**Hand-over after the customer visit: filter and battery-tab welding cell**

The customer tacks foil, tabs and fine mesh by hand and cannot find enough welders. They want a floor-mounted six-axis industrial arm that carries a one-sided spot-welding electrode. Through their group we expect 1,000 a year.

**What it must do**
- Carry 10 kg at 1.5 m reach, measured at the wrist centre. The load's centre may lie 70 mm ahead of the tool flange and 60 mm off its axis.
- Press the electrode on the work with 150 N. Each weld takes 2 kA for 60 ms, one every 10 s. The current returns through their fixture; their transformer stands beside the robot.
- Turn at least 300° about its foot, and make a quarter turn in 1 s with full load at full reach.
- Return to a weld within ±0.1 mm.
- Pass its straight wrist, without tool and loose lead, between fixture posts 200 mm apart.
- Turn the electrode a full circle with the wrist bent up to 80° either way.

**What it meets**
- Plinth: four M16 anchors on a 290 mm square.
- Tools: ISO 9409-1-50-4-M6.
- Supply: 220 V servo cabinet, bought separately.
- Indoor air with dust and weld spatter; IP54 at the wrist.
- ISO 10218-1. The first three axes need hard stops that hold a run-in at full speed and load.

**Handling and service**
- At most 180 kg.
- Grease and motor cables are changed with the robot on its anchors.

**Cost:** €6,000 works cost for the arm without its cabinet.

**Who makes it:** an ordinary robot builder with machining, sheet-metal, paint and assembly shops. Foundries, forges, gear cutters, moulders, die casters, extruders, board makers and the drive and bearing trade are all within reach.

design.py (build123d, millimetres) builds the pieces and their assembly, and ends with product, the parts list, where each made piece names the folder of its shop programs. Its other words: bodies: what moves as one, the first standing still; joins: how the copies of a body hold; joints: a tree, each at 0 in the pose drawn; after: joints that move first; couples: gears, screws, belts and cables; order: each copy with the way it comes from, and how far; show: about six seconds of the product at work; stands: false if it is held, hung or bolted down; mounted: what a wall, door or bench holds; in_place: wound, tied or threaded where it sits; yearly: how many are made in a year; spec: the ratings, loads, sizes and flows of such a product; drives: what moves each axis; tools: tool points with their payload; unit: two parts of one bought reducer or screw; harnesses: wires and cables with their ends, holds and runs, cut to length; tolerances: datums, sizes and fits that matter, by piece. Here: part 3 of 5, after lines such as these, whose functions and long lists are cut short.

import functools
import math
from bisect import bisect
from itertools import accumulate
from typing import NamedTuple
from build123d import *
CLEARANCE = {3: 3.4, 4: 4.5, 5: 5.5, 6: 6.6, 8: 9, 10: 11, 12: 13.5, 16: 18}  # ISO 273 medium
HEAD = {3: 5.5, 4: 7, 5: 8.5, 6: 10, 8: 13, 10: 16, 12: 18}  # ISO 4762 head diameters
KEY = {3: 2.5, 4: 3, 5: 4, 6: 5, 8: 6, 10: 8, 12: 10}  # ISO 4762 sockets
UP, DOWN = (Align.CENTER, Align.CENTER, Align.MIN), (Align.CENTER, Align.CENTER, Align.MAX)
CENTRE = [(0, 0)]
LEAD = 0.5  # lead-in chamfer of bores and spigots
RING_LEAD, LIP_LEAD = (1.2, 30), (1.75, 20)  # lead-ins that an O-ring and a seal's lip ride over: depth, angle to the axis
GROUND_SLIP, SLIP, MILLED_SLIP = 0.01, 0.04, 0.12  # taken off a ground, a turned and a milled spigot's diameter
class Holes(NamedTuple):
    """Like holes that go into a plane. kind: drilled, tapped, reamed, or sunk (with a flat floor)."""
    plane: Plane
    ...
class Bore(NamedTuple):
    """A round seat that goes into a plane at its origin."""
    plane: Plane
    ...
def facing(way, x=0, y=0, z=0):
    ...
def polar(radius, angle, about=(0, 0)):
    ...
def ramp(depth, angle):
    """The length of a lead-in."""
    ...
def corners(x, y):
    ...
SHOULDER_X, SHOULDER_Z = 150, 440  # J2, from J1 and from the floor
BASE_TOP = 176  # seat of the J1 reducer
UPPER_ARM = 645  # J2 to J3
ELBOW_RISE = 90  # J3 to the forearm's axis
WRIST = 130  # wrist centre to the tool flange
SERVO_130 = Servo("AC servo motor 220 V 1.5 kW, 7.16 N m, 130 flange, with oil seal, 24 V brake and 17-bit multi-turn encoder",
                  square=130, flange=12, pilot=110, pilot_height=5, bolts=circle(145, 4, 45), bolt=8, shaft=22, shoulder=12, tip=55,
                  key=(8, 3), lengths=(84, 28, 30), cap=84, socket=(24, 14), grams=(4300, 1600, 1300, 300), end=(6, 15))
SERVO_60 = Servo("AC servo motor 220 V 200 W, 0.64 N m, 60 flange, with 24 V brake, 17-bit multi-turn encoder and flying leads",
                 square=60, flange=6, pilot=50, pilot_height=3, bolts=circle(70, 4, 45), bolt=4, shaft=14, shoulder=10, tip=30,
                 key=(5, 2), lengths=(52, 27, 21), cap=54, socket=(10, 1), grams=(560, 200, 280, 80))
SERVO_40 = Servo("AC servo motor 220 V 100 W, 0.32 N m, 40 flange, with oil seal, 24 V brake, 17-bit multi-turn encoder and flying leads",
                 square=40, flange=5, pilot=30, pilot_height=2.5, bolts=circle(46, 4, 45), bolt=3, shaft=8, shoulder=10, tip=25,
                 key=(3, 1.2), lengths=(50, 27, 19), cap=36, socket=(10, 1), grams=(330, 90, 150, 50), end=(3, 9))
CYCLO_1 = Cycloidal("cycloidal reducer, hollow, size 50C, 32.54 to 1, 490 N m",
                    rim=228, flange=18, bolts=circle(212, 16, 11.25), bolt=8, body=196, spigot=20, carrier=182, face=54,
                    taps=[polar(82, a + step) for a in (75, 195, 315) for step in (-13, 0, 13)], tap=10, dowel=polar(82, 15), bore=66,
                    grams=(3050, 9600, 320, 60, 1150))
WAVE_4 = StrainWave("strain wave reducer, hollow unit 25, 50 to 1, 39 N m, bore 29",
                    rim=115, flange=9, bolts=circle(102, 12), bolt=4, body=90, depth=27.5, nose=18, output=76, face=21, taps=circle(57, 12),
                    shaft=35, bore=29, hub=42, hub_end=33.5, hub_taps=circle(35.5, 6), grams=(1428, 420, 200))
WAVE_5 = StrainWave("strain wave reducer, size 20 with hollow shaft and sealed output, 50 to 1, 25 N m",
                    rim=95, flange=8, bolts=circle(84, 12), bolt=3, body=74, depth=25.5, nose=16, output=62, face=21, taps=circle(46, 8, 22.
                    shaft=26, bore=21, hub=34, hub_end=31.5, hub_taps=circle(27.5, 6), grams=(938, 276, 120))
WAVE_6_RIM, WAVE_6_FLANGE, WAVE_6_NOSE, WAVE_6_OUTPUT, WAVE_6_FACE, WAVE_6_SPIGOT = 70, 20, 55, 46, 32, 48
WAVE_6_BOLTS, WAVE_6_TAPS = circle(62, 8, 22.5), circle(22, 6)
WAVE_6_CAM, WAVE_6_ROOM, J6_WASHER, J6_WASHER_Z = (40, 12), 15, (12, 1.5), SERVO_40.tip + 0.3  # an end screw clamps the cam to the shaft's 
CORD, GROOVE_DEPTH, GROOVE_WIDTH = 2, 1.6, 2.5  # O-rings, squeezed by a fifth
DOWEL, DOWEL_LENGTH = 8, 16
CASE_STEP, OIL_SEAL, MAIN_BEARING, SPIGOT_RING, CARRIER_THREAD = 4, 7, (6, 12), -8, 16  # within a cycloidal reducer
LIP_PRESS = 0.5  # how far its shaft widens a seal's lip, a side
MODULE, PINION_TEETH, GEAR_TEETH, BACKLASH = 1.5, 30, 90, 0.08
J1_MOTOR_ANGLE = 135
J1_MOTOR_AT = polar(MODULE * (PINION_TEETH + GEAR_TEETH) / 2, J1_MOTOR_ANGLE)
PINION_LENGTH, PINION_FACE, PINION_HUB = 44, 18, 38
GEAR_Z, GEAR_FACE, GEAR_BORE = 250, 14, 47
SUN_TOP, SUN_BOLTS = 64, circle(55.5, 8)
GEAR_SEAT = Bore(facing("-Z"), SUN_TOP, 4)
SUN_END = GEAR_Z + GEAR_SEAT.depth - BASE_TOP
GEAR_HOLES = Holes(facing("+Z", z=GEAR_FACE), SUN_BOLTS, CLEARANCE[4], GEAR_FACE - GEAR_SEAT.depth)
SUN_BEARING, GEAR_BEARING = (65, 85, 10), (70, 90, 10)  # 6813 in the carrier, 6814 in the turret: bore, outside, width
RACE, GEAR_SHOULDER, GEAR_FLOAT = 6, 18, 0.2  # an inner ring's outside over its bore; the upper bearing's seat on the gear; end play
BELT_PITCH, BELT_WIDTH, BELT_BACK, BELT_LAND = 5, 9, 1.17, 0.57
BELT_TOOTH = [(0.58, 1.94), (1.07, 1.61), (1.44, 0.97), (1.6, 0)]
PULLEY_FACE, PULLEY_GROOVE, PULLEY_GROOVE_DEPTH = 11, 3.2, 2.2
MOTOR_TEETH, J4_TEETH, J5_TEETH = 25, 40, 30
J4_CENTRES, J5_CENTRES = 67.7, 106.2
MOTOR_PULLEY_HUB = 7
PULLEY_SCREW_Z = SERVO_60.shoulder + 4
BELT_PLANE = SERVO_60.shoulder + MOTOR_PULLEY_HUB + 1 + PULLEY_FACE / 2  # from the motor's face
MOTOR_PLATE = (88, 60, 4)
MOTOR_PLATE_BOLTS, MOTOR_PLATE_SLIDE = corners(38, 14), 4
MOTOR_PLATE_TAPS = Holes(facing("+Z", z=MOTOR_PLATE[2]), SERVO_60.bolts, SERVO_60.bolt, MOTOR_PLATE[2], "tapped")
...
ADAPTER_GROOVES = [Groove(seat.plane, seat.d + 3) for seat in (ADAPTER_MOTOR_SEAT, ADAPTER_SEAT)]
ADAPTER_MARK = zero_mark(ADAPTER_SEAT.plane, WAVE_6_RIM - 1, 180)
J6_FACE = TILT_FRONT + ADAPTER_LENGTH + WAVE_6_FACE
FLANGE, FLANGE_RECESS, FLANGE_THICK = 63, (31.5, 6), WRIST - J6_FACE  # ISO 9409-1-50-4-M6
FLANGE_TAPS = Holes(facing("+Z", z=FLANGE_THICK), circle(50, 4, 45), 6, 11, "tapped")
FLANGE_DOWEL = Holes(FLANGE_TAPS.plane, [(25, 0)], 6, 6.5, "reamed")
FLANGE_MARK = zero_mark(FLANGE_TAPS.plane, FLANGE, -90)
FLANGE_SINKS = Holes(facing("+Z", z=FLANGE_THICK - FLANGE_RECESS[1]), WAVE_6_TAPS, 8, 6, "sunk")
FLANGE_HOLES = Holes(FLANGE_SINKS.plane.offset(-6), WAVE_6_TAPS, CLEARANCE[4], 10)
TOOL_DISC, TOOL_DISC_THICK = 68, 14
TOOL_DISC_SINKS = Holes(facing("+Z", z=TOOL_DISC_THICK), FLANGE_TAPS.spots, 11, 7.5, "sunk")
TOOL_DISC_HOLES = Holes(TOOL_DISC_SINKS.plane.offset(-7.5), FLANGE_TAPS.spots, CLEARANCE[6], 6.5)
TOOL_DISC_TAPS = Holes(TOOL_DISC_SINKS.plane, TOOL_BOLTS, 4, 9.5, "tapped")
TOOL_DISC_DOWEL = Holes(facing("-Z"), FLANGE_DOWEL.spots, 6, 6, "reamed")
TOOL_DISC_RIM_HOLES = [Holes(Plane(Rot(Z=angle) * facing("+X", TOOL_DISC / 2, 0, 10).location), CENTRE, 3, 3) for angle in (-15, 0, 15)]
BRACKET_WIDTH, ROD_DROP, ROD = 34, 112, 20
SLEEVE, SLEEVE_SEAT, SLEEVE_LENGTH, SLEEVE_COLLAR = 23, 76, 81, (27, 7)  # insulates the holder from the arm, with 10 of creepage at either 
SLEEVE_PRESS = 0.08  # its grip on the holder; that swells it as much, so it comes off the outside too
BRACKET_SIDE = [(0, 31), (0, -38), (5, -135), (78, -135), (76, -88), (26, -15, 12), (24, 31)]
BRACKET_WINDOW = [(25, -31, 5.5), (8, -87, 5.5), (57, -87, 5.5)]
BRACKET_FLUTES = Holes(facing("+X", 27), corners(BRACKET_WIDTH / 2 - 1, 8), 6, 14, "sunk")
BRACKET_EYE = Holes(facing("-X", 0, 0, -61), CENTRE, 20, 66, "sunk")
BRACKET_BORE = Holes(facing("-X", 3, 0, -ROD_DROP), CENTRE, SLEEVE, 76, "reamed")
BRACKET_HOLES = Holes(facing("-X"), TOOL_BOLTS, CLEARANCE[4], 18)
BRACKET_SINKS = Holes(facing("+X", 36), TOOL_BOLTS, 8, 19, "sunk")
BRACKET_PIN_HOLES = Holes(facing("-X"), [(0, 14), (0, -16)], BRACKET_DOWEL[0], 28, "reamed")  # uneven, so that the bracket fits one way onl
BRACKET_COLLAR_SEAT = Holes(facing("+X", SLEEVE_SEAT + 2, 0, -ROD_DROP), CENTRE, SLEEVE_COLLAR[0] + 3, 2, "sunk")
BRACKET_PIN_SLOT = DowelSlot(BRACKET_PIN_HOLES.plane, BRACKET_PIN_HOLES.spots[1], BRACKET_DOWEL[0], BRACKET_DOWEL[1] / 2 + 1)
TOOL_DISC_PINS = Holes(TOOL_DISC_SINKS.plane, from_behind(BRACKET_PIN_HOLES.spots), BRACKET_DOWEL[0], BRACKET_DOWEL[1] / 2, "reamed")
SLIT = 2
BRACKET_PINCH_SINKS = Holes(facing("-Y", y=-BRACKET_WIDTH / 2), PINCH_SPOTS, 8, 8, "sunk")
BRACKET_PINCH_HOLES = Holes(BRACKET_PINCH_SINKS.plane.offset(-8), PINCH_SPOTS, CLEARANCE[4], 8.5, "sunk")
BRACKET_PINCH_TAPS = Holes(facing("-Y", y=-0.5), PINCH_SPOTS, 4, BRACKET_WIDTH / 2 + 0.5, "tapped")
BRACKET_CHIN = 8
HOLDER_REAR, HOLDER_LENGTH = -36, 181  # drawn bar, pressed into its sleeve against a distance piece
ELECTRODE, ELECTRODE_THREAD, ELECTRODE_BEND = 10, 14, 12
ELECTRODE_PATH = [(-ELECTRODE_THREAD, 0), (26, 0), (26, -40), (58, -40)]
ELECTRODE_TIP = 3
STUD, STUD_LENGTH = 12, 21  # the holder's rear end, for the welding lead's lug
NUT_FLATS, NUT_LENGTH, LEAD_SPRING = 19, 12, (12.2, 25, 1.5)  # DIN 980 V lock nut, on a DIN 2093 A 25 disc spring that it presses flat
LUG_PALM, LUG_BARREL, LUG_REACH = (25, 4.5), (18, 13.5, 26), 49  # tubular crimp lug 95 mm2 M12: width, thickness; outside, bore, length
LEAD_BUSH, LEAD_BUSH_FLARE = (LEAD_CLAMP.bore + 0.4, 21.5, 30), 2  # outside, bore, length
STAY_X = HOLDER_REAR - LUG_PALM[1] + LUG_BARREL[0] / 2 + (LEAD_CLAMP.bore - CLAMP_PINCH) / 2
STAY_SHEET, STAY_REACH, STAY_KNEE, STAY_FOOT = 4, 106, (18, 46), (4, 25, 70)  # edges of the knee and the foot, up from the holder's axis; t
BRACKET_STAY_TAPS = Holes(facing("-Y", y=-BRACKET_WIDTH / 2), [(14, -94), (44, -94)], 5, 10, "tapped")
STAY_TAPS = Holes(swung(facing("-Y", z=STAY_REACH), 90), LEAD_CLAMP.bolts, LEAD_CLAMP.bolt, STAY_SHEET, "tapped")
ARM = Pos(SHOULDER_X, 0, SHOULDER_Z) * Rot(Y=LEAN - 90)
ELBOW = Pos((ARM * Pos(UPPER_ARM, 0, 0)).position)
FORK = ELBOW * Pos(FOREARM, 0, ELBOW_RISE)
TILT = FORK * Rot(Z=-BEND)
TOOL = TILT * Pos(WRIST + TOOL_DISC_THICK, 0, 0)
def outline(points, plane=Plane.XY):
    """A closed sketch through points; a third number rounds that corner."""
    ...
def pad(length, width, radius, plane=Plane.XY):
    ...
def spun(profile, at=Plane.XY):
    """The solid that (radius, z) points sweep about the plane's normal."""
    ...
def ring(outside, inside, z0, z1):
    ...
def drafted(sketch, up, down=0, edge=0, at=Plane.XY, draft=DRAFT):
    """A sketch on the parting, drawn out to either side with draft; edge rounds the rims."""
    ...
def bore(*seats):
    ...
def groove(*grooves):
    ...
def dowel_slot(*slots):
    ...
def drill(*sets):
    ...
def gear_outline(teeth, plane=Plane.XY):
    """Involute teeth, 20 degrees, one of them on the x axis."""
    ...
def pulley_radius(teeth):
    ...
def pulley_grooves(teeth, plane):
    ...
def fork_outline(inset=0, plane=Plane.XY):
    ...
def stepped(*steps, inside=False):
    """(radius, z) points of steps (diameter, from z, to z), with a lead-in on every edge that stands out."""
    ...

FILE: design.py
class Turned(NamedTuple):
    """Outside and bore of a turned piece, each as steps (diameter, from z, to z) with z rising."""
    outside: list
    inside: list
    nose: tuple = (LEAD, 45)  # the lead-in at the outside's upper end

    def rim(self):
        *points, (r, _), (_, top) = stepped(*self.outside)
        return [*points, (r, top - ramp(*self.nose)), (r - self.nose[0], top)]

    def sketch(self):
        return outline(self.rim() + stepped(*self.inside, inside=True)[::-1], Plane.XZ)


COLLAR_SHAPE = Turned([(COLLAR, 0, COLLAR_LENGTH)], [(WAVE_4.body, 0, COLLAR_FLOOR), (WAVE_4.rim + 1, COLLAR_FLOOR, COLLAR_LENGTH)])
J4_FLANGE_SHAPE = Turned([(WAVE_4.output + 8, -2.5, 0), (J4_FLANGE, 0, J4_FLANGE_THICK), (J4_SPIGOT - SLIP, J4_FLANGE_THICK, J4_FLANGE_THICK + PILOT)],
                         [(WAVE_4.output, -2.5, 0), (WAVE_4.shaft + 3, 0, 2), (J4_TUBE, 2, J4_FLANGE_THICK), (J4_TUBE_FLANGE + 0.5, J4_FLANGE_THICK, J4_FLANGE_THICK + PILOT)])
J1_TUBE_SHAPE = Turned([(J1_TUBE_FLANGE + 0.08, 0, BASE_TUBE_SEAT.depth), (J1_TUBE, BASE_TUBE_SEAT.depth, J1_TUBE_LENGTH)], [(J1_TUBE_BORE, 0, J1_TUBE_LENGTH)], LIP_LEAD)
J4_TUBE_SHAPE = Turned([(J4_TUBE_FLANGE, 0, PILOT), (J4_TUBE - 0.2, PILOT, J4_TUBE_LENGTH)], [(J4_TUBE_BORE, 0, J4_TUBE_LENGTH)])
PORT_RING_SHAPE = Turned([(PORT_SPIGOT - 0.1, -ELBOW_WALL, 0), (PORT_RING, 0, PORT_FLANGE)], [(FITTING_BODY[0] + 0.5, -ELBOW_WALL, PORT_FLANGE)])
J4_PULLEY_SHAPE = Turned([(WAVE_4.hub + 9, -PULLEY_CUP, J4_PULLEY_LENGTH - PULLEY_FACE), (2 * pulley_radius(J4_TEETH), J4_PULLEY_LENGTH - PULLEY_FACE, J4_PULLEY_LENGTH)],
                         [(WAVE_4.hub, -PULLEY_CUP, 0), (WAVE_4.bore, 0, PULLEY_WEB), (WAVE_4.hub + 2, PULLEY_WEB, J4_PULLEY_LENGTH)])
J5_PULLEY_SHAPE = Turned([(2 * pulley_radius(J5_TEETH), -PULLEY_CUP, PULLEY_FACE - PULLEY_CUP)],
                         [(WAVE_5.hub, -PULLEY_CUP, 0), (WAVE_5.bore - 1, 0, PULLEY_WEB), (WAVE_5.hub + 1, PULLEY_WEB, PULLEY_FACE - PULLEY_CUP)])
TRUNNION_SHAPE = Turned([(TILT_TRUNNION_SEAT.d - GROUND_SLIP, -4, 0), (BEARING[1] - 0.6, 0, 2.5), (BEARING[0] + 3, 2.5, TRUNNION_SHOULDER),
                         (BEARING[0] + 0.01, TRUNNION_SHOULDER, TRUNNION_LENGTH)], [(TRUNNION_BORE, -4, TRUNNION_LENGTH)])
FLANGE_SHAPE = Turned([(WAVE_6_NOSE - 1, -PILOT, 8), (FLANGE, 8, FLANGE_THICK)],
                      [(WAVE_6_OUTPUT, -PILOT, 0), (11.5, 0, FLANGE_THICK - FLANGE_RECESS[1]), (FLANGE_RECESS[0], FLANGE_THICK - FLANGE_RECESS[1], FLANGE_THICK)])
TOOL_DISC_SHAPE = Turned([(FLANGE_RECESS[0] - 0.1, -4, 0), (TOOL_DISC, 0, TOOL_DISC_THICK)], [(16, -4, TOOL_DISC_THICK)])
SLEEVE_SHAPE = Turned([(SLEEVE_COLLAR[0], -SLEEVE_COLLAR[1], 0), (SLEEVE - SLIP - SLEEVE_PRESS, 0, SLEEVE_LENGTH)],
                      [(ROD - SLEEVE_PRESS, -SLEEVE_COLLAR[1], SLEEVE_LENGTH)])
PINION_SHAPE = Turned([(PINION_HUB, 0, PINION_LENGTH - PINION_FACE), (MODULE * (PINION_TEETH + 2), PINION_LENGTH - PINION_FACE, PINION_LENGTH)],
                      [(SERVO_130.shaft, 0, PINION_LENGTH)])
GEAR_JOURNAL = (GEAR_BEARING[0] + 0.01, GEAR_SHOULDER, GEAR_SHOULDER + GEAR_BEARING[2])
GEAR_SHAPE = Turned([(MODULE * (GEAR_TEETH + 2), 0, GEAR_FACE), (GEAR_BEARING[0] + RACE - 1, GEAR_FACE, GEAR_SHOULDER), GEAR_JOURNAL],
                    [(SUN_TOP, 0, GEAR_SEAT.depth), (GEAR_BORE, GEAR_SEAT.depth, GEAR_FACE), (SUN_TOP - 0.5, GEAR_FACE, GEAR_JOURNAL[2])])
STOP_PIN_SHAPE = [(STOP_PIN_SHANK + 0.02, 0, STOP_PIN_SEAT), (STOP_PIN, STOP_PIN_SEAT, STOP_PIN_SEAT + STOP_PIN_PROUD)]
KEYWAY_TOP = SERVO_130.shaft / 2 + SERVO_130.key[1] + 0.3  # DIN 6885


def make_turned(shape, *holes):
    with BuildPart() as piece:
        revolve(shape.sketch(), Axis.Z)
        drill(*holes)
    return piece.part


def make_j4_collar():
    return make_turned(COLLAR_SHAPE, COLLAR_HOLES, COLLAR_MARK)


def make_j4_flange():
    return make_turned(J4_FLANGE_SHAPE, J4_FLANGE_SINKS, J4_FLANGE_HOLES, J4_FLANGE_TAPS, J4_TUBE_TAPS, J4_FLANGE_DOWEL)


def make_j1_guard_tube():
    return make_turned(J1_TUBE_SHAPE)


def make_j4_guard_tube():
    return make_turned(J4_TUBE_SHAPE, J4_TUBE_HOLES)


def make_port_ring():
    return make_turned(PORT_RING_SHAPE, PORT_RING_HOLES, PORT_RING_TAPS)


def make_trunnion():
    return make_turned(TRUNNION_SHAPE, TRUNNION_SINKS, TRUNNION_HOLES)


def make_tool_flange():
    return make_turned(FLANGE_SHAPE, FLANGE_TAPS, FLANGE_DOWEL, FLANGE_SINKS, FLANGE_HOLES, FLANGE_MARK)


def make_tool_disc():
    return make_turned(TOOL_DISC_SHAPE, TOOL_DISC_SINKS, TOOL_DISC_HOLES, TOOL_DISC_TAPS, TOOL_DISC_DOWEL, TOOL_DISC_PINS, *TOOL_DISC_RIM_HOLES)


def make_insulating_sleeve():
    return make_turned(SLEEVE_SHAPE)


def make_stop_pin():
    with BuildPart() as pin:
        *shank, root, neck, end = stepped(*STOP_PIN_SHAPE)
        revolve(outline([(0, 0), *shank, (*root, STOP_PIN_FILLET), neck, end, (0, end[1])], Plane.XZ), Axis.Z)
    return pin.part


def make_pulley(shape, teeth, holes):
    with BuildPart() as pulley:
        revolve(shape.sketch(), Axis.Z)
        extrude(pulley_grooves(teeth, Plane.XY.offset(shape.outside[-1][1])), amount=PULLEY_FACE, mode=Mode.SUBTRACT)
        drill(holes)
    return pulley.part


def make_j4_pulley():
    return make_pulley(J4_PULLEY_SHAPE, J4_TEETH, J4_PULLEY_HOLES)


def make_j5_pulley():
    return make_pulley(J5_PULLEY_SHAPE, J5_TEETH, J5_PULLEY_HOLES)


def make_j1_pinion():
    with BuildPart() as pinion:
        revolve(PINION_SHAPE.sketch(), Axis.Z)
        extrude(gear_outline(PINION_TEETH), amount=PINION_LENGTH, mode=Mode.INTERSECT)
        Box(KEYWAY_TOP, SERVO_130.key[0], PINION_LENGTH, align=(Align.MIN, Align.CENTER, Align.MIN), mode=Mode.SUBTRACT)
    return pinion.part


def make_j1_centre_gear():
    with BuildPart() as gear:
        revolve(GEAR_SHAPE.sketch(), Axis.Z)
        extrude(gear_outline(GEAR_TEETH), amount=GEAR_JOURNAL[2], mode=Mode.INTERSECT)
        drill(GEAR_HOLES)
    return gear.part


# ---------------------------------------------------------------- milled and moulded pieces


def make_j6_adapter():
    with BuildPart() as adapter:
        extrude(pad(ADAPTER, ADAPTER, 5), amount=ADAPTER_PLATE)
        Cylinder(WAVE_6_RIM / 2 - 0.5, ADAPTER_LENGTH, align=UP)
        bore(ADAPTER_MOTOR_SEAT, ADAPTER_SEAT)
        groove(*ADAPTER_GROOVES)
        drill(ADAPTER_MOTOR_TAPS, ADAPTER_TAPS, ADAPTER_HOLES, ADAPTER_DOWELS, ADAPTER_MARK)
    return adapter.part


def make_stop_block():
    with BuildPart() as block:
        extrude(pad(*STOP_BLOCK[:2], 3), amount=STOP_BLOCK[2])
        drill(STOP_HOLES, STOP_TAP)
    return block.part


def make_j1_buffer():
    with BuildPart() as buffer:
        add(drafted(pad(J1_BUFFER, J1_BUFFER, 4), J1_BUFFER, edge=2, draft=1))
        Cone(STOP_PIN / 2 - 0.1, STOP_PIN / 2 - 0.4, J1_BUFFER_BORE, align=UP, mode=Mode.SUBTRACT)
    return buffer.part


def make_buffer(size):
    with BuildPart() as buffer:
        extrude(pad(size.side, size.high, BUFFER_CORNER), amount=size.length)
        drill(*size.holes())
    return buffer.part


def make_cable_gland():
    """One half. It lies on its split face, and the harnesses run along y."""
    (disc, thick), (width, length, height) = GLAND_DISC, GLAND_BLOCK
    with BuildPart() as gland:
        with Locations((0, (length + thick) / 2), (0, -(length + thick) / 2)):
            Cylinder(disc / 2, thick, rotation=(90, 0, 0))
        chamfer([edge for end in (0, -1) for edge in gland.faces().sort_by(Axis.Y)[end].edges()], 3 * LEAD)
        split(bisect_by=Plane.XY)
        Box(width, length, height, align=UP)
        Hole(CLEARANCE[GLAND_TAP.d] / 2)
        for x, d in GLAND_WAYS:
            with Locations((x, 0)):
                Cylinder(d / 2, length + 2 * thick, rotation=(90, 0, 0), mode=Mode.SUBTRACT)
    return gland.part


def make_lead_bush():
    outside, inside, half = (size / 2 for size in LEAD_BUSH)
    mouth, throat = inside + LEAD_BUSH_FLARE, CLAMP_WIDTH / 2
    with BuildPart() as bush:
        revolve(outline([(outside, -half), (outside, half), (mouth, half), (inside, throat, 10), (inside, -throat, 10), (mouth, -half)], Plane.XZ), Axis.Z)
    return bush.part


def make_tool_bracket():
    with BuildPart() as bracket:
        extrude(outline(BRACKET_SIDE, Plane.XZ), amount=BRACKET_WIDTH / 2, both=True)
        fillet(bracket.edges().filter_by(Axis.X).group_by(Axis.Z)[0], BRACKET_CHIN)
        extrude(outline(BRACKET_WINDOW, Plane.XZ), amount=BRACKET_WIDTH, both=True, mode=Mode.SUBTRACT)
        drill(BRACKET_BORE, BRACKET_EYE, BRACKET_HOLES, BRACKET_SINKS, BRACKET_PIN_HOLES, BRACKET_FLUTES, BRACKET_COLLAR_SEAT)
        drill(BRACKET_PINCH_SINKS, BRACKET_PINCH_HOLES, BRACKET_PINCH_TAPS, BRACKET_STAY_TAPS)
        dowel_slot(BRACKET_PIN_SLOT)
        with Locations((0, 0, -ROD_DROP)):
            Box(200, SLIT, 40, align=DOWN, mode=Mode.SUBTRACT)
    return bracket.part


def holder_profile():
    """From the stud's end to the nose, with the thread's relief."""
    return [(STUD / 2 - 1.2, -STUD_LENGTH), (STUD / 2, 1.2 - STUD_LENGTH), (STUD / 2, -3), (STUD / 2 - 1.3, -3), (STUD / 2 - 1.3, 0),
            (ROD / 2 - LEAD, 0), (ROD / 2, LEAD), (ROD / 2, HOLDER_LENGTH - 2), (ROD / 2 - 2, HOLDER_LENGTH)]


HOLDER_TAP = Holes(facing("+Z", z=HOLDER_LENGTH), CENTRE, ELECTRODE, ELECTRODE_THREAD + 3, "tapped")


def make_electrode_holder():
    with BuildPart() as holder:
        revolve(outline([(0, -STUD_LENGTH), *holder_profile(), (0, HOLDER_LENGTH)], Plane.XZ), Axis.Z)
        drill(HOLDER_TAP)
    return holder.part


def make_electrode():
    with BuildPart() as electrode:
        with BuildLine(Plane.XZ) as path:
            FilletPolyline(*ELECTRODE_PATH, radius=ELECTRODE_BEND)
        with BuildSketch(Plane.YZ.offset(ELECTRODE_PATH[0][0])):
            Circle(ELECTRODE / 2)
        sweep(path=path.wire())
        chamfer(electrode.faces().filter_by(GeomType.PLANE).edges(), ELECTRODE_TIP)
    return electrode.part


# ---------------------------------------------------------------- sheet pieces


def make_plate(shape, thickness, bolts, bolt, window=None, taps=()):
    with BuildPart() as plate:
        with BuildSketch():
            add(shape)
            if window:
                add(window, mode=Mode.SUBTRACT)
            with Locations(*bolts):
                Circle(CLEARANCE[bolt] / 2, mode=Mode.SUBTRACT)
        extrude(amount=thickness)
        drill(*taps)
    return plate.part


def make_connector_plate():
    return make_plate(pad(*PANEL, 6), PANEL_SHEET, PANEL_BOLTS, 4, pad(*SOCKET_CUTOUT, 3, Plane((*SOCKET_AT, 0))), (PANEL_SOCKET_TAPS, PANEL_BOARD_TAPS, PANEL_BRIDGE_TAPS))


def make_connector_gasket():
    return make_plate(pad(*PANEL, 6), GASKET, PANEL_BOLTS, 4, pad(*PANEL_WINDOW, 10))


def make_base_pan():
    return make_plate(pad(PAN, PAN, PAN / 2), PAN_SHEET, BASE_PAN_TAPS.spots, 4)


class Angle(NamedTuple):
    """Sheet with one square bend along x. The foot lies on z = 0 toward +y, the leg stands on y = 0; each begins two thicknesses from the corner."""
    sheet: float
    knees: list  # middle and width of each stretch of the bend
    foot: Sketch
    leg: Sketch


def make_angle(angle, *taps):
    t = angle.sheet
    with BuildPart() as piece:
        extrude(angle.foot, amount=t)
        for x, width in angle.knees:
            with BuildSketch(Plane.YZ.offset(x)), Locations((2 * t, 2 * t)):
                Circle(2 * t)
                Circle(t, mode=Mode.SUBTRACT)
                Rectangle(2 * t, 2 * t, align=Align.MAX, mode=Mode.INTERSECT)
            extrude(amount=width / 2, both=True)
        extrude(Plane.XZ * angle.leg, amount=-t)
        drill(*taps)
    return piece.part


def pierced(points, bolts, d):
    with BuildSketch() as sketch:
        add(outline(points))
        with Locations(*bolts):
            Circle(d / 2, mode=Mode.SUBTRACT)
    return sketch.sketch


def both_sides(points):
    return [*points, *((-x, *rest) for x, *rest in points[::-1])]


def tie_bridge_angle():
    start, (width, height) = 2 * BRIDGE_SHEET, BRIDGE_EAR
    inner, outer = BRIDGE_EAR_AT - width / 2, BRIDGE_EAR_AT + width / 2
    with BuildSketch() as tray:
        add(outline(both_sides([(inner, BRIDGE_ROOT[0], 3), (inner, start), (outer, start), (outer, BRIDGE_ROOT[1], 10), (*BRIDGE_NOSE, 10)])))
        with Locations(*(tie.offset(-BRIDGE_SHEET) for tie in BRIDGE_TIES)), Locations((0, BRIDGE_SLOT_AT), (0, -BRIDGE_SLOT_AT)):
            SlotOverall(*BRIDGE_SLOT, mode=Mode.SUBTRACT)
    with BuildSketch() as ears:
        add(pierced([(inner, start), (outer, start), (outer, height, 3), (inner, height, 3)], BRIDGE_BOLTS, CLEARANCE[3]))
        mirror(about=Plane.YZ)
    return Angle(BRIDGE_SHEET, [(side * BRIDGE_EAR_AT, width) for side in (-1, 1)], tray.sketch, ears.sketch)


def gland_bracket_angle():
    start, half, (wing, reach) = 2 * ANGLE_SHEET, GLAND_PLATE[0] / 2, GLAND_FOOT
    foot = pierced([(-half, start), (half, start), (half, 10, 3), (wing, 17, 3), (wing, reach, 4), (-half, reach, 10)], GLAND_BOLTS, CLEARANCE[5])
    leg = pierced(both_sides([(half, start), (half, GLAND_PLATE[1], 3)]), [(0, GLAND_BLOCK[1] / 2)], CLEARANCE[GLAND_TAP.d])
    return Angle(ANGLE_SHEET, [(0, 2 * half)], foot, leg)


def hose_bracket_angle():
    start, half, ear = 2 * ANGLE_SHEET, HOSE_FOOT[0] / 2, FITTING_BOLTS[0][0] + FITTING_EAR
    foot = pierced(both_sides([(half, start), (half, HOSE_FOOT[1], 5)]), HOSE_BOLTS, CLEARANCE[5])
    leg = pierced(both_sides([(half, start), (half, 14, 10), (ear, HOSE_HEIGHT, 12), (18, HOSE_HEIGHT + half, 16)]), [(0, HOSE_HEIGHT)], FITTING_BODY[0] + 1)
    return Angle(ANGLE_SHEET, [(0, 2 * half)], foot, leg)


def lead_stay_angle():
    start, (low, high), (sole, top, length), half, land = 2 * STAY_SHEET, STAY_KNEE, STAY_FOOT, LEAD_CLAMP.span / 2, CLAMP_WIDTH / 2
    bolts = [(z + ROD_DROP, x - STAY_X) for x, z in BRACKET_STAY_TAPS.spots]
    foot = pierced([(low, 16, 4), (low, start), (high, start), (high, 18, 5), (top, 34, 10), (top, length, 5), (sole, length, 5), (sole, 28, 8)], bolts, CLEARANCE[5])
    leg = outline([(low, 60, 16), (low, start), (high, start), (high, 70, 30), *both_sides([(half, STAY_REACH + land, 4)]), (-half, STAY_REACH - land, 8)])
    return Angle(STAY_SHEET, [((low + high) / 2, high - low)], foot, leg)

def make_tie_bridge():
    return make_angle(tie_bridge_angle())


def make_gland_bracket():
    return make_angle(gland_bracket_angle())


def make_hose_bracket():
    return make_angle(hose_bracket_angle(), HOSE_BRACKET_TAPS)


def make_lead_stay():
    return make_angle(lead_stay_angle(), STAY_TAPS)


def make_gland_plate():
    with BuildPart() as plate:
        extrude(pad(*GLAND_PLATE[:2], 3), amount=GLAND_PLATE[2])
        drill(GLAND_TAP)
    return plate.part


def make_arm_hatch():
    return make_plate(pad(*HATCH, 10), HATCH_SHEET, ARM_HATCH_TAPS.spots, 4)


def make_arm_hatch_gasket():
    return make_plate(pad(*HATCH, 10), GASKET, ARM_HATCH_TAPS.spots, 4, pad(*HATCH_WINDOW, 14))


def make_belt_hatch():
    return make_plate(pad(*BELT_HATCH, 10), HATCH_SHEET, ELBOW_HATCH_TAPS.spots, 4)


def make_belt_hatch_gasket():
    return make_plate(pad(*BELT_HATCH, 10), GASKET, ELBOW_HATCH_TAPS.spots, 4, pad(*BELT_WINDOW[1:4]))


def make_elbow_lid():
    return make_plate(pad(*ELBOW_LID, 18), LID_SHEET, ELBOW_LID_TAPS.spots, 4)


def make_elbow_gasket():
    return make_plate(pad(*ELBOW_LID, 18), GASKET, ELBOW_LID_TAPS.spots, 4, pad(*ELBOW_WINDOW, 8))


def make_cover_gasket():
    return make_plate(fork_outline(COVER_INSET), GASKET, COVER_BOLTS, 3, fork_outline(FORK_RIM))


def make_motor_plate():
    with BuildPart() as plate:
        with BuildSketch():
            RectangleRounded(*MOTOR_PLATE[:2], 4)
            Circle(SERVO_60.pilot / 2 + 0.15, mode=Mode.SUBTRACT)
            with Locations(*MOTOR_PLATE_BOLTS):  # slots, to tension the belt
                SlotCenterToCenter(MOTOR_PLATE_SLIDE, CLEARANCE[5], rotation=90, mode=Mode.SUBTRACT)
        extrude(amount=MOTOR_PLATE[2])
        drill(MOTOR_PLATE_TAPS)
    return plate.part


def make_bearing_cap():
    with BuildSketch() as shape:
        Circle(CAP / 2)
        RectangleRounded(*CAP_TONGUE, 3, align=(Align.MAX, Align.CENTER))  # the wrist wiring is tied to this tongue
        with Locations((CAP_TRAY_X, 0)):  # and its four plug pairs lie on this tray, right under the cover
            RectangleRounded(*CAP_TRAY, 4)
    return make_plate(shape.sketch, CAP_SHEET, FORK_CAP_TAPS.spots, 3, pad(CAP_BORE, CAP_BORE, CAP_BORE / 2))


def make_saddle(saddle):
    r, t, half = saddle.bore / 2, CLAMP_SHEET, saddle.span / 2
    crown = r - CLAMP_PINCH
    with BuildPart() as clamp:
        with BuildSketch(Plane.YZ) as strap:
            with BuildLine():
                for side in (-1, 1):
                    Polyline(*[(side * y, z) for y, z in ((r, crown), (r, 0), (half, 0), (half, t), (r + t, t), (r + t, crown))])
                for radius in (r, r + t):
                    CenterArc((0, crown), radius, 0, 180)
            make_face()
            fillet([v for v in strap.vertices() if abs(abs(v.X) - r) + abs(v.Y) < 0.01], CLAMP_BEND + t)
            fillet([v for v in strap.vertices() if abs(abs(v.X) - r - t) + abs(v.Y - t) < 0.01], CLAMP_BEND)
        extrude(amount=CLAMP_WIDTH / 2, both=True)
        fillet([edge for end in (0, -1) for edge in clamp.edges().filter_by(Axis.Z).group_by(Axis.Y)[end]], CLAMP_CORNER)
        with Locations(*saddle.bolts):
            Hole(CLEARANCE[saddle.bolt] / 2)
        if saddle.slot:
            spread = math.degrees(saddle.slot[0] / 2 / (r + t / 2))
            window = [(0, crown), polar(2 * r, 90 - spread, (0, crown)), polar(2 * r, 90 + spread, (0, crown))]
            extrude(outline(window, Plane.YZ), amount=saddle.slot[1] / 2, both=True, mode=Mode.SUBTRACT)
    return clamp.part


def make_loom_clamp():
    return make_saddle(LOOM_CLAMP)


def make_lead_clamp():
    return make_saddle(LEAD_CLAMP)


def make_battery_board():
    with BuildPart() as board:
        extrude(pad(*BOARD[:2], BOARD_CORNER), amount=BOARD[2])
        with Locations(*BOARD_BOLTS):
            Hole(1.6)
        with Locations((0, CELL_ROW), (0, -CELL_ROW)), Locations(*CELL_PEGS):
            Hole(1.32)
    return board.part


# ---------------------------------------------------------------- bought: motors


def servo_flank(servo, z):
    """The motor's body, with its corners fluted for the flange screws."""
    flute = servo.square - 2 * servo.bolts[0][0] + HEAD[servo.bolt] + 4
    with BuildSketch(Plane.XY.offset(z)) as flank:
        Rectangle(servo.square, servo.square)
        with Locations(*corners(servo.square / 2, servo.square / 2)):
            RectangleRounded(flute, flute, HEAD[servo.bolt] / 2 + 2, mode=Mode.SUBTRACT)
    return flank.sketch


def servo_sockets(servo):
    """Mouths of the power and the encoder socket."""
    stator, brake, encoder = servo.lengths
    across, height = servo.socket
    return [facing("+X", servo.square / 2 + height, 0, z) for z in (across / 2 + 2 - stator, -stator - brake - encoder / 2)]


def keyed_bore(servo, z0, z1):
    width, height = servo.key
    with BuildPart() as hole:
        with Locations((0, 0, z0)):
            Cylinder(servo.shaft / 2, z1 - z0, align=UP)
            Box(servo.shaft / 2 + height + 0.3, width, z1 - z0, align=(Align.MIN, Align.CENTER, Align.MIN))
    return hole.part


def make_servo_stator(servo):
    length = servo.lengths[0]
    with BuildPart() as stator:
        extrude(pad(servo.square, servo.square, servo.square / 10), amount=-servo.flange)
        extrude(servo_flank(servo, 0), amount=-length)
        add(spun([(0, 0), *stepped((servo.pilot - 0.02, -1, servo.pilot_height)), (0, servo.pilot_height)]))
        extrude(pad(servo.socket[0], servo.socket[0], servo.socket[0] / 2, servo_sockets(servo)[0]), amount=-servo.socket[1] - 1)
        add(ring(servo.square / 2 + 1, 0, -length, -servo.flange), mode=Mode.SUBTRACT)
        Hole(servo.shaft / 2 + 1.55)
        with Locations(*servo.bolts):
            Hole(CLEARANCE[servo.bolt] / 2)
    return stator.part


def make_servo_rotor(servo):
    stator, brake, _ = servo.lengths
    width, height = servo.key
    with BuildPart() as rotor:
        add(spun([(0, -stator - brake - 4), *stepped((servo.shaft + 3, -stator - brake - 4, 0.2 - stator), (servo.square / 2, 0.2 - stator, -servo.flange - 0.2),
                                                     (servo.shaft + 3, -servo.flange - 0.2, servo.shoulder), (servo.shaft - 0.01, servo.shoulder, servo.tip)), (0, servo.tip)]))
        with BuildSketch(Plane.YZ):  # DIN 6885 key
            with Locations((0, (servo.shoulder + servo.tip) / 2)):
                SlotOverall(servo.tip - servo.shoulder - 4, width - 0.03, rotation=90)
        extrude(amount=servo.shaft / 2 + height)
        if servo.end:
            with Locations((0, 0, servo.tip)):
                Hole(servo.end[0] / 2, servo.end[1])
    return rotor.part


def make_servo_brake(servo):
    with BuildPart() as brake:
        extrude(servo_flank(servo, -servo.lengths[0]), amount=-servo.lengths[1])
        chamfer(brake.faces().sort_by(Axis.Z)[0].edges(), servo.square / 40)
        Hole(servo.shaft / 2 + 1.55)
    return brake.part


def make_servo_encoder(servo):
    front, rear = -sum(servo.lengths[:2]), -sum(servo.lengths)
    with BuildPart() as encoder:
        add(spun([(0, rear), (servo.cap / 2, rear, servo.cap / 10), (servo.cap / 2, front), (0, front)]))
        extrude(pad(servo.socket[0], servo.socket[0], servo.socket[0] / 2, servo_sockets(servo)[1]), amount=-servo.square / 2)
        add(ring(servo.shaft + 4, 0, front - 5, front), mode=Mode.SUBTRACT)
    return encoder.part


# ---------------------------------------------------------------- bought: reducers, belts


def main_bearing_heights(unit):
    return 2 - unit.spigot, unit.face - CASE_STEP - OIL_SEAL - MAIN_BEARING[1] - 1


def make_cycloidal_case(unit):
    with BuildPart() as case:
        revolve(Turned([(unit.body - 0.03, -unit.spigot + 0.2, 0), (unit.rim, 0, unit.flange), (unit.body, unit.flange, unit.face - CASE_STEP)],
                       [(unit.carrier + 1, -unit.spigot + 0.2, unit.face - CASE_STEP)]).sketch(), Axis.Z)
        add([ring(unit.carrier + MAIN_BEARING[0], 0, z, z + MAIN_BEARING[1]) for z in main_bearing_heights(unit)], mode=Mode.SUBTRACT)
        add(ring(unit.carrier + 9, 0, unit.face - CASE_STEP - OIL_SEAL, unit.face), mode=Mode.SUBTRACT)
        add(ring(unit.body + 1, unit.body - 2 * GROOVE_DEPTH, SPIGOT_RING - GROOVE_WIDTH / 2, SPIGOT_RING + GROOVE_WIDTH / 2), mode=Mode.SUBTRACT)
        with Locations(*unit.bolts):
            Hole(CLEARANCE[unit.bolt] / 2)
    return case.part


def make_cycloidal_carrier(unit):
    top = facing("+Z", z=unit.face)
    with BuildPart() as carrier:
        revolve(Turned([(unit.carrier - 0.03, 1 - unit.spigot, unit.face)], [(unit.bore, 1 - unit.spigot, unit.face)]).sketch(), Axis.Z)
        add([ring(unit.body, unit.carrier - MAIN_BEARING[0] - 0.1, z - 0.05, z + MAIN_BEARING[1] + 0.05) for z in main_bearing_heights(unit)], mode=Mode.SUBTRACT)
        drill(Holes(top, unit.taps, unit.tap, CARRIER_THREAD), Holes(top, [unit.dowel], DOWEL, DOWEL_LENGTH / 2))
        if unit is CYCLO_1:
            bore(Bore(top, *SUN_BEARING[1:]), Bore(top, SUN_BEARING[1] - RACE, SUN_BEARING[2] + 1, 0))
    return carrier.part


def make_main_bearing(unit):
    return make_turned(Turned([(unit.carrier + MAIN_BEARING[0], 0, MAIN_BEARING[1])], [(unit.carrier - MAIN_BEARING[0], 0, MAIN_BEARING[1])]))


def make_lip_seal(shaft, outside, width):
    r, h = shaft / 2, (outside - shaft) / 2
    lips = [(0.93, 0), (1, 0.1), (1, 1), (0.75, 1), (0.72, 0.28), (0.3, 0.28), (0.36, 0.95), (0.23, 0.95), (-LIP_PRESS / h, 0.72), (0.2, 0.28), (0.22, 0)]
    with BuildPart() as seal:
        revolve(outline([(r + a * h, b * width) for a, b in lips], Plane.XZ), Axis.Z)
    return seal.part


def make_j1_sun_gear():
    low, face, (journal, _, width) = 3 - CYCLO_1.spigot, CYCLO_1.face, SUN_BEARING
    shape = Turned([(SUN_TOP, low, face - width), (journal + 0.01, face - width, face), (journal + RACE - 1, face, face + 6), (SUN_TOP - 0.02, face + 6, SUN_END)],
                   [(GEAR_BORE, low, SUN_END)])
    return make_turned(shape, Holes(facing("+Z", z=SUN_END), SUN_BOLTS, 4, 8))


def make_input_gear(servo, unit, length):
    with BuildPart() as gear:
        revolve(Turned([(unit.bore - 1, servo.shoulder, servo.tip + 6), (20, servo.tip + 6, length)], [(CLEARANCE[6], servo.shoulder, length)]).sketch(), Axis.Z)
        add(ring(unit.bore - 1, 16, length - 12, length), mode=Mode.ADD)  # its teeth, which drive the crankshafts' spur gears
        add(keyed_bore(servo, servo.shoulder, servo.tip + 0.5), mode=Mode.SUBTRACT)
    return gear.part


def make_wave_housing(unit):
    shape = Turned([(unit.body - 0.02, -unit.depth, 0), (unit.rim, 0, unit.flange), (unit.body - 0.02, unit.flange, unit.nose)],
                   [(unit.shaft + 0.1, -unit.depth, 2), (unit.output + 0.1, 2, unit.nose)])
    return make_turned(shape, Holes(facing("-Z"), unit.bolts, CLEARANCE[unit.bolt], unit.flange))


def make_wave_output(unit):
    shape = Turned([(unit.output - 0.02, 2.1, unit.face)], [(unit.shaft + 0.9, 2.1, unit.face)])
    return make_turned(shape, Holes(facing("+Z", z=unit.face), unit.taps, 4, 6))


def make_wave_generator(unit):
    shape = Turned([(unit.hub - 0.02, -unit.hub_end, -unit.depth - 0.1), (unit.shaft, -unit.depth - 0.1, unit.face - 1)], [(unit.bore, -unit.hub_end, unit.face - 1)])
    return make_turned(shape, Holes(facing("-Z", z=-unit.hub_end), unit.hub_taps, 3, 4.8))


def make_j6_reducer_housing():
    shape = Turned([(WAVE_6_SPIGOT - 0.02, 0.5 - PILOT, 0), (WAVE_6_RIM, 0, WAVE_6_FLANGE), (WAVE_6_NOSE, WAVE_6_FLANGE, WAVE_6_FACE - PILOT - 1)],
                   [(WAVE_6_CAM[0] + 1, 0.5 - PILOT, WAVE_6_ROOM / 2), (WAVE_6_OUTPUT + 0.1, WAVE_6_ROOM / 2, WAVE_6_FACE - PILOT - 1)])
    return make_turned(shape, Holes(facing("-Z"), WAVE_6_BOLTS, CLEARANCE[3], WAVE_6_FLANGE))


def make_j6_reducer_output():
    with BuildPart() as output:
        spline, mouth = WAVE_6_CAM[0] / 2 + 0.1, WAVE_6_ROOM / 2 + 0.1
        add(spun([(0, WAVE_6_ROOM), (spline, WAVE_6_ROOM), (spline, mouth), *stepped((WAVE_6_OUTPUT - 0.02, mouth, WAVE_6_FACE)), (0, WAVE_6_FACE)]))
        drill(Holes(facing("+Z", z=WAVE_6_FACE), WAVE_6_TAPS, 4, 8))
    return output.part


def make_j6_wave_generator():
    front = ADAPTER_LENGTH + WAVE_6_ROOM - 1
    with BuildPart() as cam:
        add([ring(18, 0, SERVO_40.shoulder, SERVO_40.tip), ring(WAVE_6_CAM[0], 0, front - WAVE_6_CAM[1], front)])
        add([keyed_bore(SERVO_40, 0, front), ring(J6_WASHER[0] + 2, 0, J6_WASHER_Z, front)], mode=Mode.SUBTRACT)
    return cam.part


def make_motor_pulley():
    z, r = SERVO_60.shoulder + MOTOR_PULLEY_HUB, pulley_radius(MOTOR_TEETH)
    with BuildPart() as pulley:
        add([ring(30, 0, SERVO_60.shoulder, z), ring(2 * r, 0, z, z + PULLEY_FACE + 2)])
        extrude(pulley_grooves(MOTOR_TEETH, Plane.XY.offset(z + 1)), amount=PULLEY_FACE, mode=Mode.SUBTRACT)
        add([ring(2 * r + 5, 0, z0, z0 + 1) for z0 in (z, z + PULLEY_FACE + 1)])  # flanges
        add(keyed_bore(SERVO_60, 0, SERVO_60.tip), mode=Mode.SUBTRACT)
        drill(Holes(facing("+X", 15, 0, PULLEY_SCREW_Z), CENTRE, 4, 8))
    return pulley.part


def make_belt(teeth, wheel, centres):
    """The reducer's pulley turns about the origin, the motor's at x = centres."""
    r1, r2 = (n * BELT_PITCH / (2 * math.pi) for n in (wheel, MOTOR_TEETH))
    a = math.asin((r1 - r2) / centres)
    run, wrap = centres * math.cos(a), r2 * (math.pi - 2 * a)

    def point(s, h):  # s along the loop from the top of the reducer's pulley, h outside the pitch line
        if s < run:
            return (r1 + h) * math.sin(a) + s * math.cos(a), (r1 + h) * math.cos(a) - s * math.sin(a)
        if s < run + wrap:
            return polar(r2 + h, 90 - math.degrees(a + (s - run) / r2), (centres, 0))
        if s < 2 * run + wrap:
            x, y = point(2 * run + wrap - s - 1e-9, h)
            return x, -y
        return polar(r1 + h, math.degrees(a - (s - 2 * run - wrap) / r1) - 90)

    half = [(u, -BELT_LAND - depth) for u, depth in BELT_TOOTH]
    loop = 2 * run + wrap + r1 * (math.pi + 2 * a)
    first = run + wrap / 2
    with BuildPart() as belt:
        with BuildSketch():
            with BuildLine():
                (x1, y1), (x2, y2) = point(0, BELT_BACK), point(run, BELT_BACK)
                Line((x1, y1), (x2, y2))
                ThreePointArc((x2, y2), (centres + r2 + BELT_BACK, 0), (x2, -y2))
                Line((x2, -y2), (x1, -y1))
                ThreePointArc((x1, -y1), (-r1 - BELT_BACK, 0), (x1, y1))
            make_face()
            add(outline([point((first + k * loop / teeth + u) % loop, h) for k in range(teeth) for u, h in [(-u, h) for u, h in half[::-1]] + half]), mode=Mode.SUBTRACT)
        extrude(amount=BELT_WIDTH / 2, both=True)
    return belt.part


# ---------------------------------------------------------------- bought: standard parts


@functools.cache
def make_cap_screw(d, length):  # ISO 4762
    with BuildPart() as screw:
        r = HEAD[d] / 2
        revolve(outline([(0, -length), (d / 2 - 0.4, -length), (d / 2, 0.4 - length), (d / 2, 0), (r, 0), (r, 0.9 * d), (0.9 * r, d), (0, d)], Plane.XZ), Axis.Z)
        with BuildSketch(Plane.XY.offset(d)):
            RegularPolygon(KEY[d] / 2, 6, major_radius=False)
        extrude(amount=-0.55 * d, mode=Mode.SUBTRACT)
    return screw.part


def make_set_screw():  # ISO 4026 M4x5
    with BuildPart() as screw:
        Cylinder(2, 5, align=DOWN)
        with BuildSketch():
            RegularPolygon(1, 6, major_radius=False)
        extrude(amount=-2, mode=Mode.SUBTRACT)
    return screw.part


def make_grease_plug():  # DIN 908 M10x1
    with BuildPart() as plug:
        revolve(outline([(0, -8), (4.3, -8), (5, -7.3), (5, 0), (7, 0), (7, 2.5), (6.5, 3), (0, 3)], Plane.XZ), Axis.Z)
        with BuildSketch(Plane.XY.offset(3)):
            RegularPolygon(2.5, 6, major_radius=False)
        extrude(amount=-5, mode=Mode.SUBTRACT)
    return plug.part


def make_dowel(d, length):  # ISO 2338
    with BuildPart() as dowel:
        Cylinder(d / 2, length, align=UP)
        chamfer(dowel.edges().filter_by(GeomType.CIRCLE), LEAD)
    return dowel.part


def make_washer(inside, outside, thickness):
    with BuildPart() as washer:
        add(ring(outside, inside, 0, thickness))
    return washer.part


def make_wave_washer():
    inside, outside, thickness = WAVE_WASHER
    wave = (BEARING_FLOAT + 0.2 - thickness) / 2
    with BuildPart() as washer:
        rims = [Edge.make_spline([(*polar(d / 2, a), wave * (1 - math.cos(math.radians(WASHER_WAVES * a)))) for a in range(5, 360, 5)]) for d in (inside, outside)]
        add(Solid.extrude(Face.make_surface_from_curves(*rims), (0, 0, thickness)))
    return washer.part


def make_lock_washer():
    inside, outside, thickness = LOCK_WASHER
    with BuildPart() as washer:
        with BuildSketch():
            Circle(outside / 2)
            Circle(inside / 2, mode=Mode.SUBTRACT)
            with PolarLocations(outside / 2, 11):
                Rectangle(1.8, 0.4, mode=Mode.SUBTRACT)
        extrude(amount=thickness)
    return washer.part


def make_outlet_gland():  # its halves and their dome nut are drawn as one
    dome = OUTLET_FLATS / 2 - 0.5
    with BuildPart() as gland:
        add(spun([(0, -OUTLET_THREAD), *stepped((ELBOW_OUTLET.d, -OUTLET_THREAD, OUTLET_NUT[1])), (dome, OUTLET_NUT[1]), (dome, OUTLET_HEIGHT, 6), (0, OUTLET_HEIGHT)]))
        for z0, z1 in ((0, OUTLET_HEX), OUTLET_NUT):
            with BuildSketch(Plane.XY.offset(z0)):
                RegularPolygon(OUTLET_FLATS / 2, 6, major_radius=False)
            extrude(amount=z1 - z0)
        Hole(OUTLET_BORE / 2)
        add(ring(OUTLET_SEAL[0], 0, *OUTLET_SEAL[1:]), mode=Mode.SUBTRACT)
    return gland.part


def make_outlet_seal():
    with BuildPart() as seal:
        add(ring(OUTLET_SEAL[0], 0, *OUTLET_SEAL[1:]))
        for x, d in OUTLET_WAYS:
            with Locations((x, 0)):
                Hole(d / 2)
    return seal.part


def make_hose_fitting():  # its halves are drawn as one, without their ribs
    (body, body_depth), (neck, neck_depth), (socket, socket_depth) = FITTING_BODY, FITTING_NECK, FITTING_SOCKET
    r, ear = FITTING_FLANGE / 2, FITTING_EAR / 2
    slant = math.degrees(math.acos((r - ear) / FITTING_BOLTS[0][0]))
    with BuildPart() as fitting:
        with BuildSketch():
            Circle(r)
            add(outline(both_sides([polar(r, -slant), polar(ear, -slant, FITTING_BOLTS[0]), polar(ear, slant, FITTING_BOLTS[0]), polar(r, slant)])))
            with Locations(*FITTING_BOLTS):
                Circle(ear)
                Circle(CLEARANCE[4] / 2, mode=Mode.SUBTRACT)
        extrude(amount=FITTING_THICK)
        add(spun([(0, -neck_depth), *stepped((neck, -neck_depth, -body_depth), (body, -body_depth, 1)), (0, 1)]))
        Hole(FITTING_WAY / 2)
        add([ring(socket, 0, -socket_depth, FITTING_THICK), ring(FITTING_INSERT[0], 0, *FITTING_INSERT[1:])], mode=Mode.SUBTRACT)
    return fitting.part


def make_hose_insert():
    return make_turned(Turned([FITTING_INSERT], [(FITTING_GRIP, *FITTING_INSERT[1:])]))


def make_lead_lug():  # the crimped strands are drawn as one with its barrel
    (width, thick), (outside, inside, length) = LUG_PALM, LUG_BARREL
    with BuildPart() as lug:
        with BuildSketch():
            Circle(width / 2)
            Rectangle(width / 2, width, align=(Align.MIN, Align.CENTER))
            Circle(STUD / 2 + 0.5, mode=Mode.SUBTRACT)
        extrude(amount=thick)
        loft([pad(width, thick, 1, facing("+X", width / 2, 0, thick / 2)), pad(outside, outside, outside / 2 - 0.5, facing("+X", LUG_REACH - length, 0, outside / 2))])
        mouth = facing("+X", LUG_REACH, 0, outside / 2)
        add(mouth.location * ring(outside - 0.1, 0, -length, 0))
        bore(Bore(mouth, inside, 2 * LEAD))
    return lug.part


def make_o_ring(inside):
    with BuildPart() as cord:
        Torus((inside + CORD) / 2, CORD / 2)
    return cord.part


def make_hexagon(flats, length, thread, thread_depth, stud=0):
    with BuildPart() as hexagon:
        with BuildSketch():
            RegularPolygon(flats / 2, 6, major_radius=False)
        extrude(amount=length)
        if stud:
            Cylinder(thread / 2, stud, align=DOWN)
        with Locations((0, 0, length)):
            Hole(thread / 2, thread_depth)
    return hexagon.part


def make_lock_nut(thread, flats, length):
    land, corner = flats / 2 - 0.4, 0.58 * flats
    with BuildPart() as nut:
        add(make_hexagon(flats, length, thread, length))
        add(spun([(0, 0), (land, 0), (corner, 1), (corner, length - 1), (land, length), (0, length)]), mode=Mode.INTERSECT)
    return nut.part


def ball_track(bearing, race, play=0):
    inside, _, width = bearing
    return Pos(Z=width / 2) * Solid.make_torus((inside + race) / 2 + width / 5, width / 3 + play)


def make_inner_ring(bearing, race=RACE):
    inside, _, width = bearing
    return make_turned(Turned([(inside + race, 0, width)], [(inside, 0, width)])) - ball_track(bearing, race, 0.05)


def make_outer_ring(bearing, race=RACE):  # the balls are drawn as one with it
    inside, outside, width = bearing
    return make_turned(Turned([(outside, 0, width)], [(inside + race + 0.1, 0, width)])) + ball_track(bearing, race)


def make_base_socket():
    length, width, height = SOCKET_BODY
    with BuildPart() as socket:
        extrude(pad(length, width, 5), amount=SOCKET_FLANGE)
        extrude(pad(length - 20, width, 5), amount=height)
        extrude(pad(*SOCKET_CUTOUT, 3, Plane.XY.offset(height)), amount=-SOCKET_MOUTH, mode=Mode.SUBTRACT)
        extrude(pad(*SOCKET_MODULES, 3), amount=height, mode=Mode.SUBTRACT)
        with Locations(*[(x, 0, height - 9) for x in (-28, 28)]):  # pegs for the hood's levers
            Cylinder(2.5, width + 8, rotation=(90, 0, 0))
        with Locations(*PANEL_SOCKET_TAPS.spots):
            Hole(CLEARANCE[4] / 2)
    return socket.part


def make_socket_insert():  # the insulating modules that hold the contacts are drawn as one
    with BuildPart() as insert:
        extrude(pad(*SOCKET_MODULES, 3, Plane.XY.offset(-SOCKET_INSERT)), amount=SOCKET_INSERT + SOCKET_BODY[2] - SOCKET_MOUTH)
    return insert.part


# ---------------------------------------------------------------- where the drives and covers sit


def on(frame, way, x=0, y=0, z=0, turn=0):
    return frame * facing(way, x, y, z).location * Rot(Z=turn)


def up(frame, z, spots=CENTRE):
    return [frame * Pos(x, y, z) for x, y in spots]


def down(frame, z, spots=CENTRE):
    return [place * Rot(X=180) for place in up(frame, z, spots)]


WORLD = Location()
J1_UNIT = Pos(Z=BASE_TOP)
J1_MOTOR = on(WORLD, "-Z", *J1_MOTOR_AT, MOTOR_DECK, -45)
J1_ROTOR = J1_MOTOR * Rot(Z=90 + 180 / PINION_TEETH)  # a gap faces the centre gear's tooth
J1_GEAR = Pos(Z=GEAR_Z) * Rot(Z=J1_MOTOR_ANGLE)
J1_BEARINGS = [Pos(Z=TURRET_SOLE - SUN_BEARING[2]), Pos(Z=GEAR_ROOF)]
J2_UNIT, J2_CARRIER = EAR_BORE.plane.location, on(ARM, "-Y", y=EAR_SEAT)
J2_MOTOR = on(WORLD, "-Y", SHOULDER_X, EAR_MOTOR, SHOULDER_Z, 180)
J3_UNIT, J3_CARRIER = ELBOW * ELBOW_BORE.plane.location, on(ARM, "-Y", UPPER_ARM, ELBOW_SEAT)
J3_MOTOR = on(ELBOW, "-Y", y=J3_MOTOR_FACE, turn=90)
J4_UNIT = on(ELBOW, "+X", J4_SEAT, 0, ELBOW_RISE)
J4_MOTOR = on(ELBOW, "+X", J4_PLATE_X - MOTOR_PLATE[2], 0, J4_MOTOR_Z)
J4_ROTOR = J4_MOTOR * Rot(Z=90)
J4_PULLEY = on(J4_UNIT, "-Z", z=-WAVE_4.hub_end)
J4_BELT = J4_ROTOR * Pos(-J4_CENTRES, 0, BELT_PLANE)
J4_OUTPUT = J4_UNIT * Pos(Z=WAVE_4.face)
TUBE = on(ELBOW, "+X", FOREARM_ROOT, 0, ELBOW_RISE)
J5_UNIT = FORK * Pos(Z=J5_SEAT)
J5_MOTOR = on(FORK, "-Z", -J5_CENTRES, 0, J5_MOTOR_Z, -90)
J5_ROTOR = J5_MOTOR * Rot(Z=-90)  # the case is turned so too: its leads look to the neck, clear of the ledges
J5_PULLEY = on(J5_UNIT, "-Z", z=-WAVE_5.hub_end)
J5_BELT = J5_ROTOR * Pos(-J5_CENTRES, 0, BELT_PLANE)
TRUNNION = TILT * Pos(Z=TILT_HALF)
J6_MOTOR = on(TILT, "+X", TILT_FRONT, turn=90)
J6_UNIT = J6_MOTOR * Pos(Z=ADAPTER_LENGTH)
J6_FLANGE, J6_DISC = on(TILT, "+X", J6_FACE), on(TILT, "+X", WRIST)
HOLDER = on(TOOL, "+X", HOLDER_REAR, 0, -ROD_DROP)
ELECTRODE_ROOT = TOOL * Pos(HOLDER_REAR + HOLDER_LENGTH, 0, -ROD_DROP)
LEAD_LUG = HOLDER * Pos(Z=-LUG_PALM[1])
LEAD_NUT = LEAD_LUG * Pos(Z=-LEAD_SPRING[2] - NUT_LENGTH)
STAY = on(TOOL, "+Y", STAY_X, -BRACKET_WIDTH / 2 - STAY_SHEET, -ROD_DROP, -90)
STAY_CLAMP = STAY * STAY_TAPS.plane.location
STAY_BUSH = on(STAY_CLAMP, "+X", z=(LEAD_CLAMP.bore - CLAMP_PINCH) / 2)
PLATE = BASE_PANEL_FACE.plane.offset(GASKET_GAP).location
SOCKET = PLATE * PANEL_SOCKET_TAPS.plane.location
BOARD_PLACE = on(PLATE, "-Z", *BOARD_AT, -STANDOFF)
PAN_PLACE = Pos(Z=BASE_PAN_SEAT.depth - PAN_SHEET)
BRIDGE = Pos(BOX_REAR - GASKET_GAP, 0, BRIDGE_Z) * Rot(Z=-90)
GLAND = Pos(Z=MOTOR_DECK + GLAND_BLOCK[1] / 2)
GLAND_HALVES = [on(GLAND, "-Y"), on(GLAND, "+Y")]
EARTHS = [frame * seat for frame, taps in ((WORLD, BASE_EARTH_TAP), (ARM, ARM_EARTH_TAP), (ELBOW, ELBOW_EARTH_TAPS), (FORK, FORK_EARTH_TAPS), (TILT, TILT_EARTH_TAP))
          for seat in taps.seats()]
EARTH_HEADS = [earth * Pos(Z=RING_TERMINAL + LOCK_WASHER[2]) for earth in EARTHS]
LID = ELBOW * ELBOW_LID_TAPS.plane.offset(GASKET_GAP).location
HATCHES = [frame * pad.plane.offset(GASKET_GAP).location for frame, pad in ((ARM, ARM_HATCH_PAD), (ELBOW, ELBOW_HATCH_PAD))]
COVERS = [FORK * taps.plane.offset(GASKET_GAP).location for taps in FORK_COVER_TAPS]
STOPS = [plane.location for plane in (*EAR_STOPS, TURRET_STOP_PAD.plane)]
BUFFERS = [STOPS[0] * STOP_TAP.plane.location, *down(STOPS[1] * STOP_TAP.plane.location, -STOP_TAP.depth)]
J3_BUFFERS = [ELBOW * pad.plane.location for pad in ELBOW_STOP_PADS]

CLAMPS = [*(ARM * pad.plane.location for pad in ARM_CLAMP_PADS), *(ELBOW * taps.plane.location for taps in ELBOW_CLAMP_TAPS), FORK * FORK_CLAMP_PAD.plane.location]
PORT = ELBOW * ELBOW_PORT_PAD.plane.location
FITTINGS = [TURRET_HOSE_TAPS.plane.location * HOSE_BRACKET_TAPS.plane.location, *(ARM * port.location for port in ARM_PORTS), PORT * PORT_RING_TAPS.plane.location]
PLUGS = [*TURRET_FILLER.seats(), *EAR_FILLER.seats(), *(ARM * filler.seats()[0] for filler in ARM_FILLERS),
         *(ELBOW * seat for seat in ELBOW_FILLER.seats()), *BASE_DRAIN.seats(), ELBOW * SIGHT_HOLE.seats()[0]]
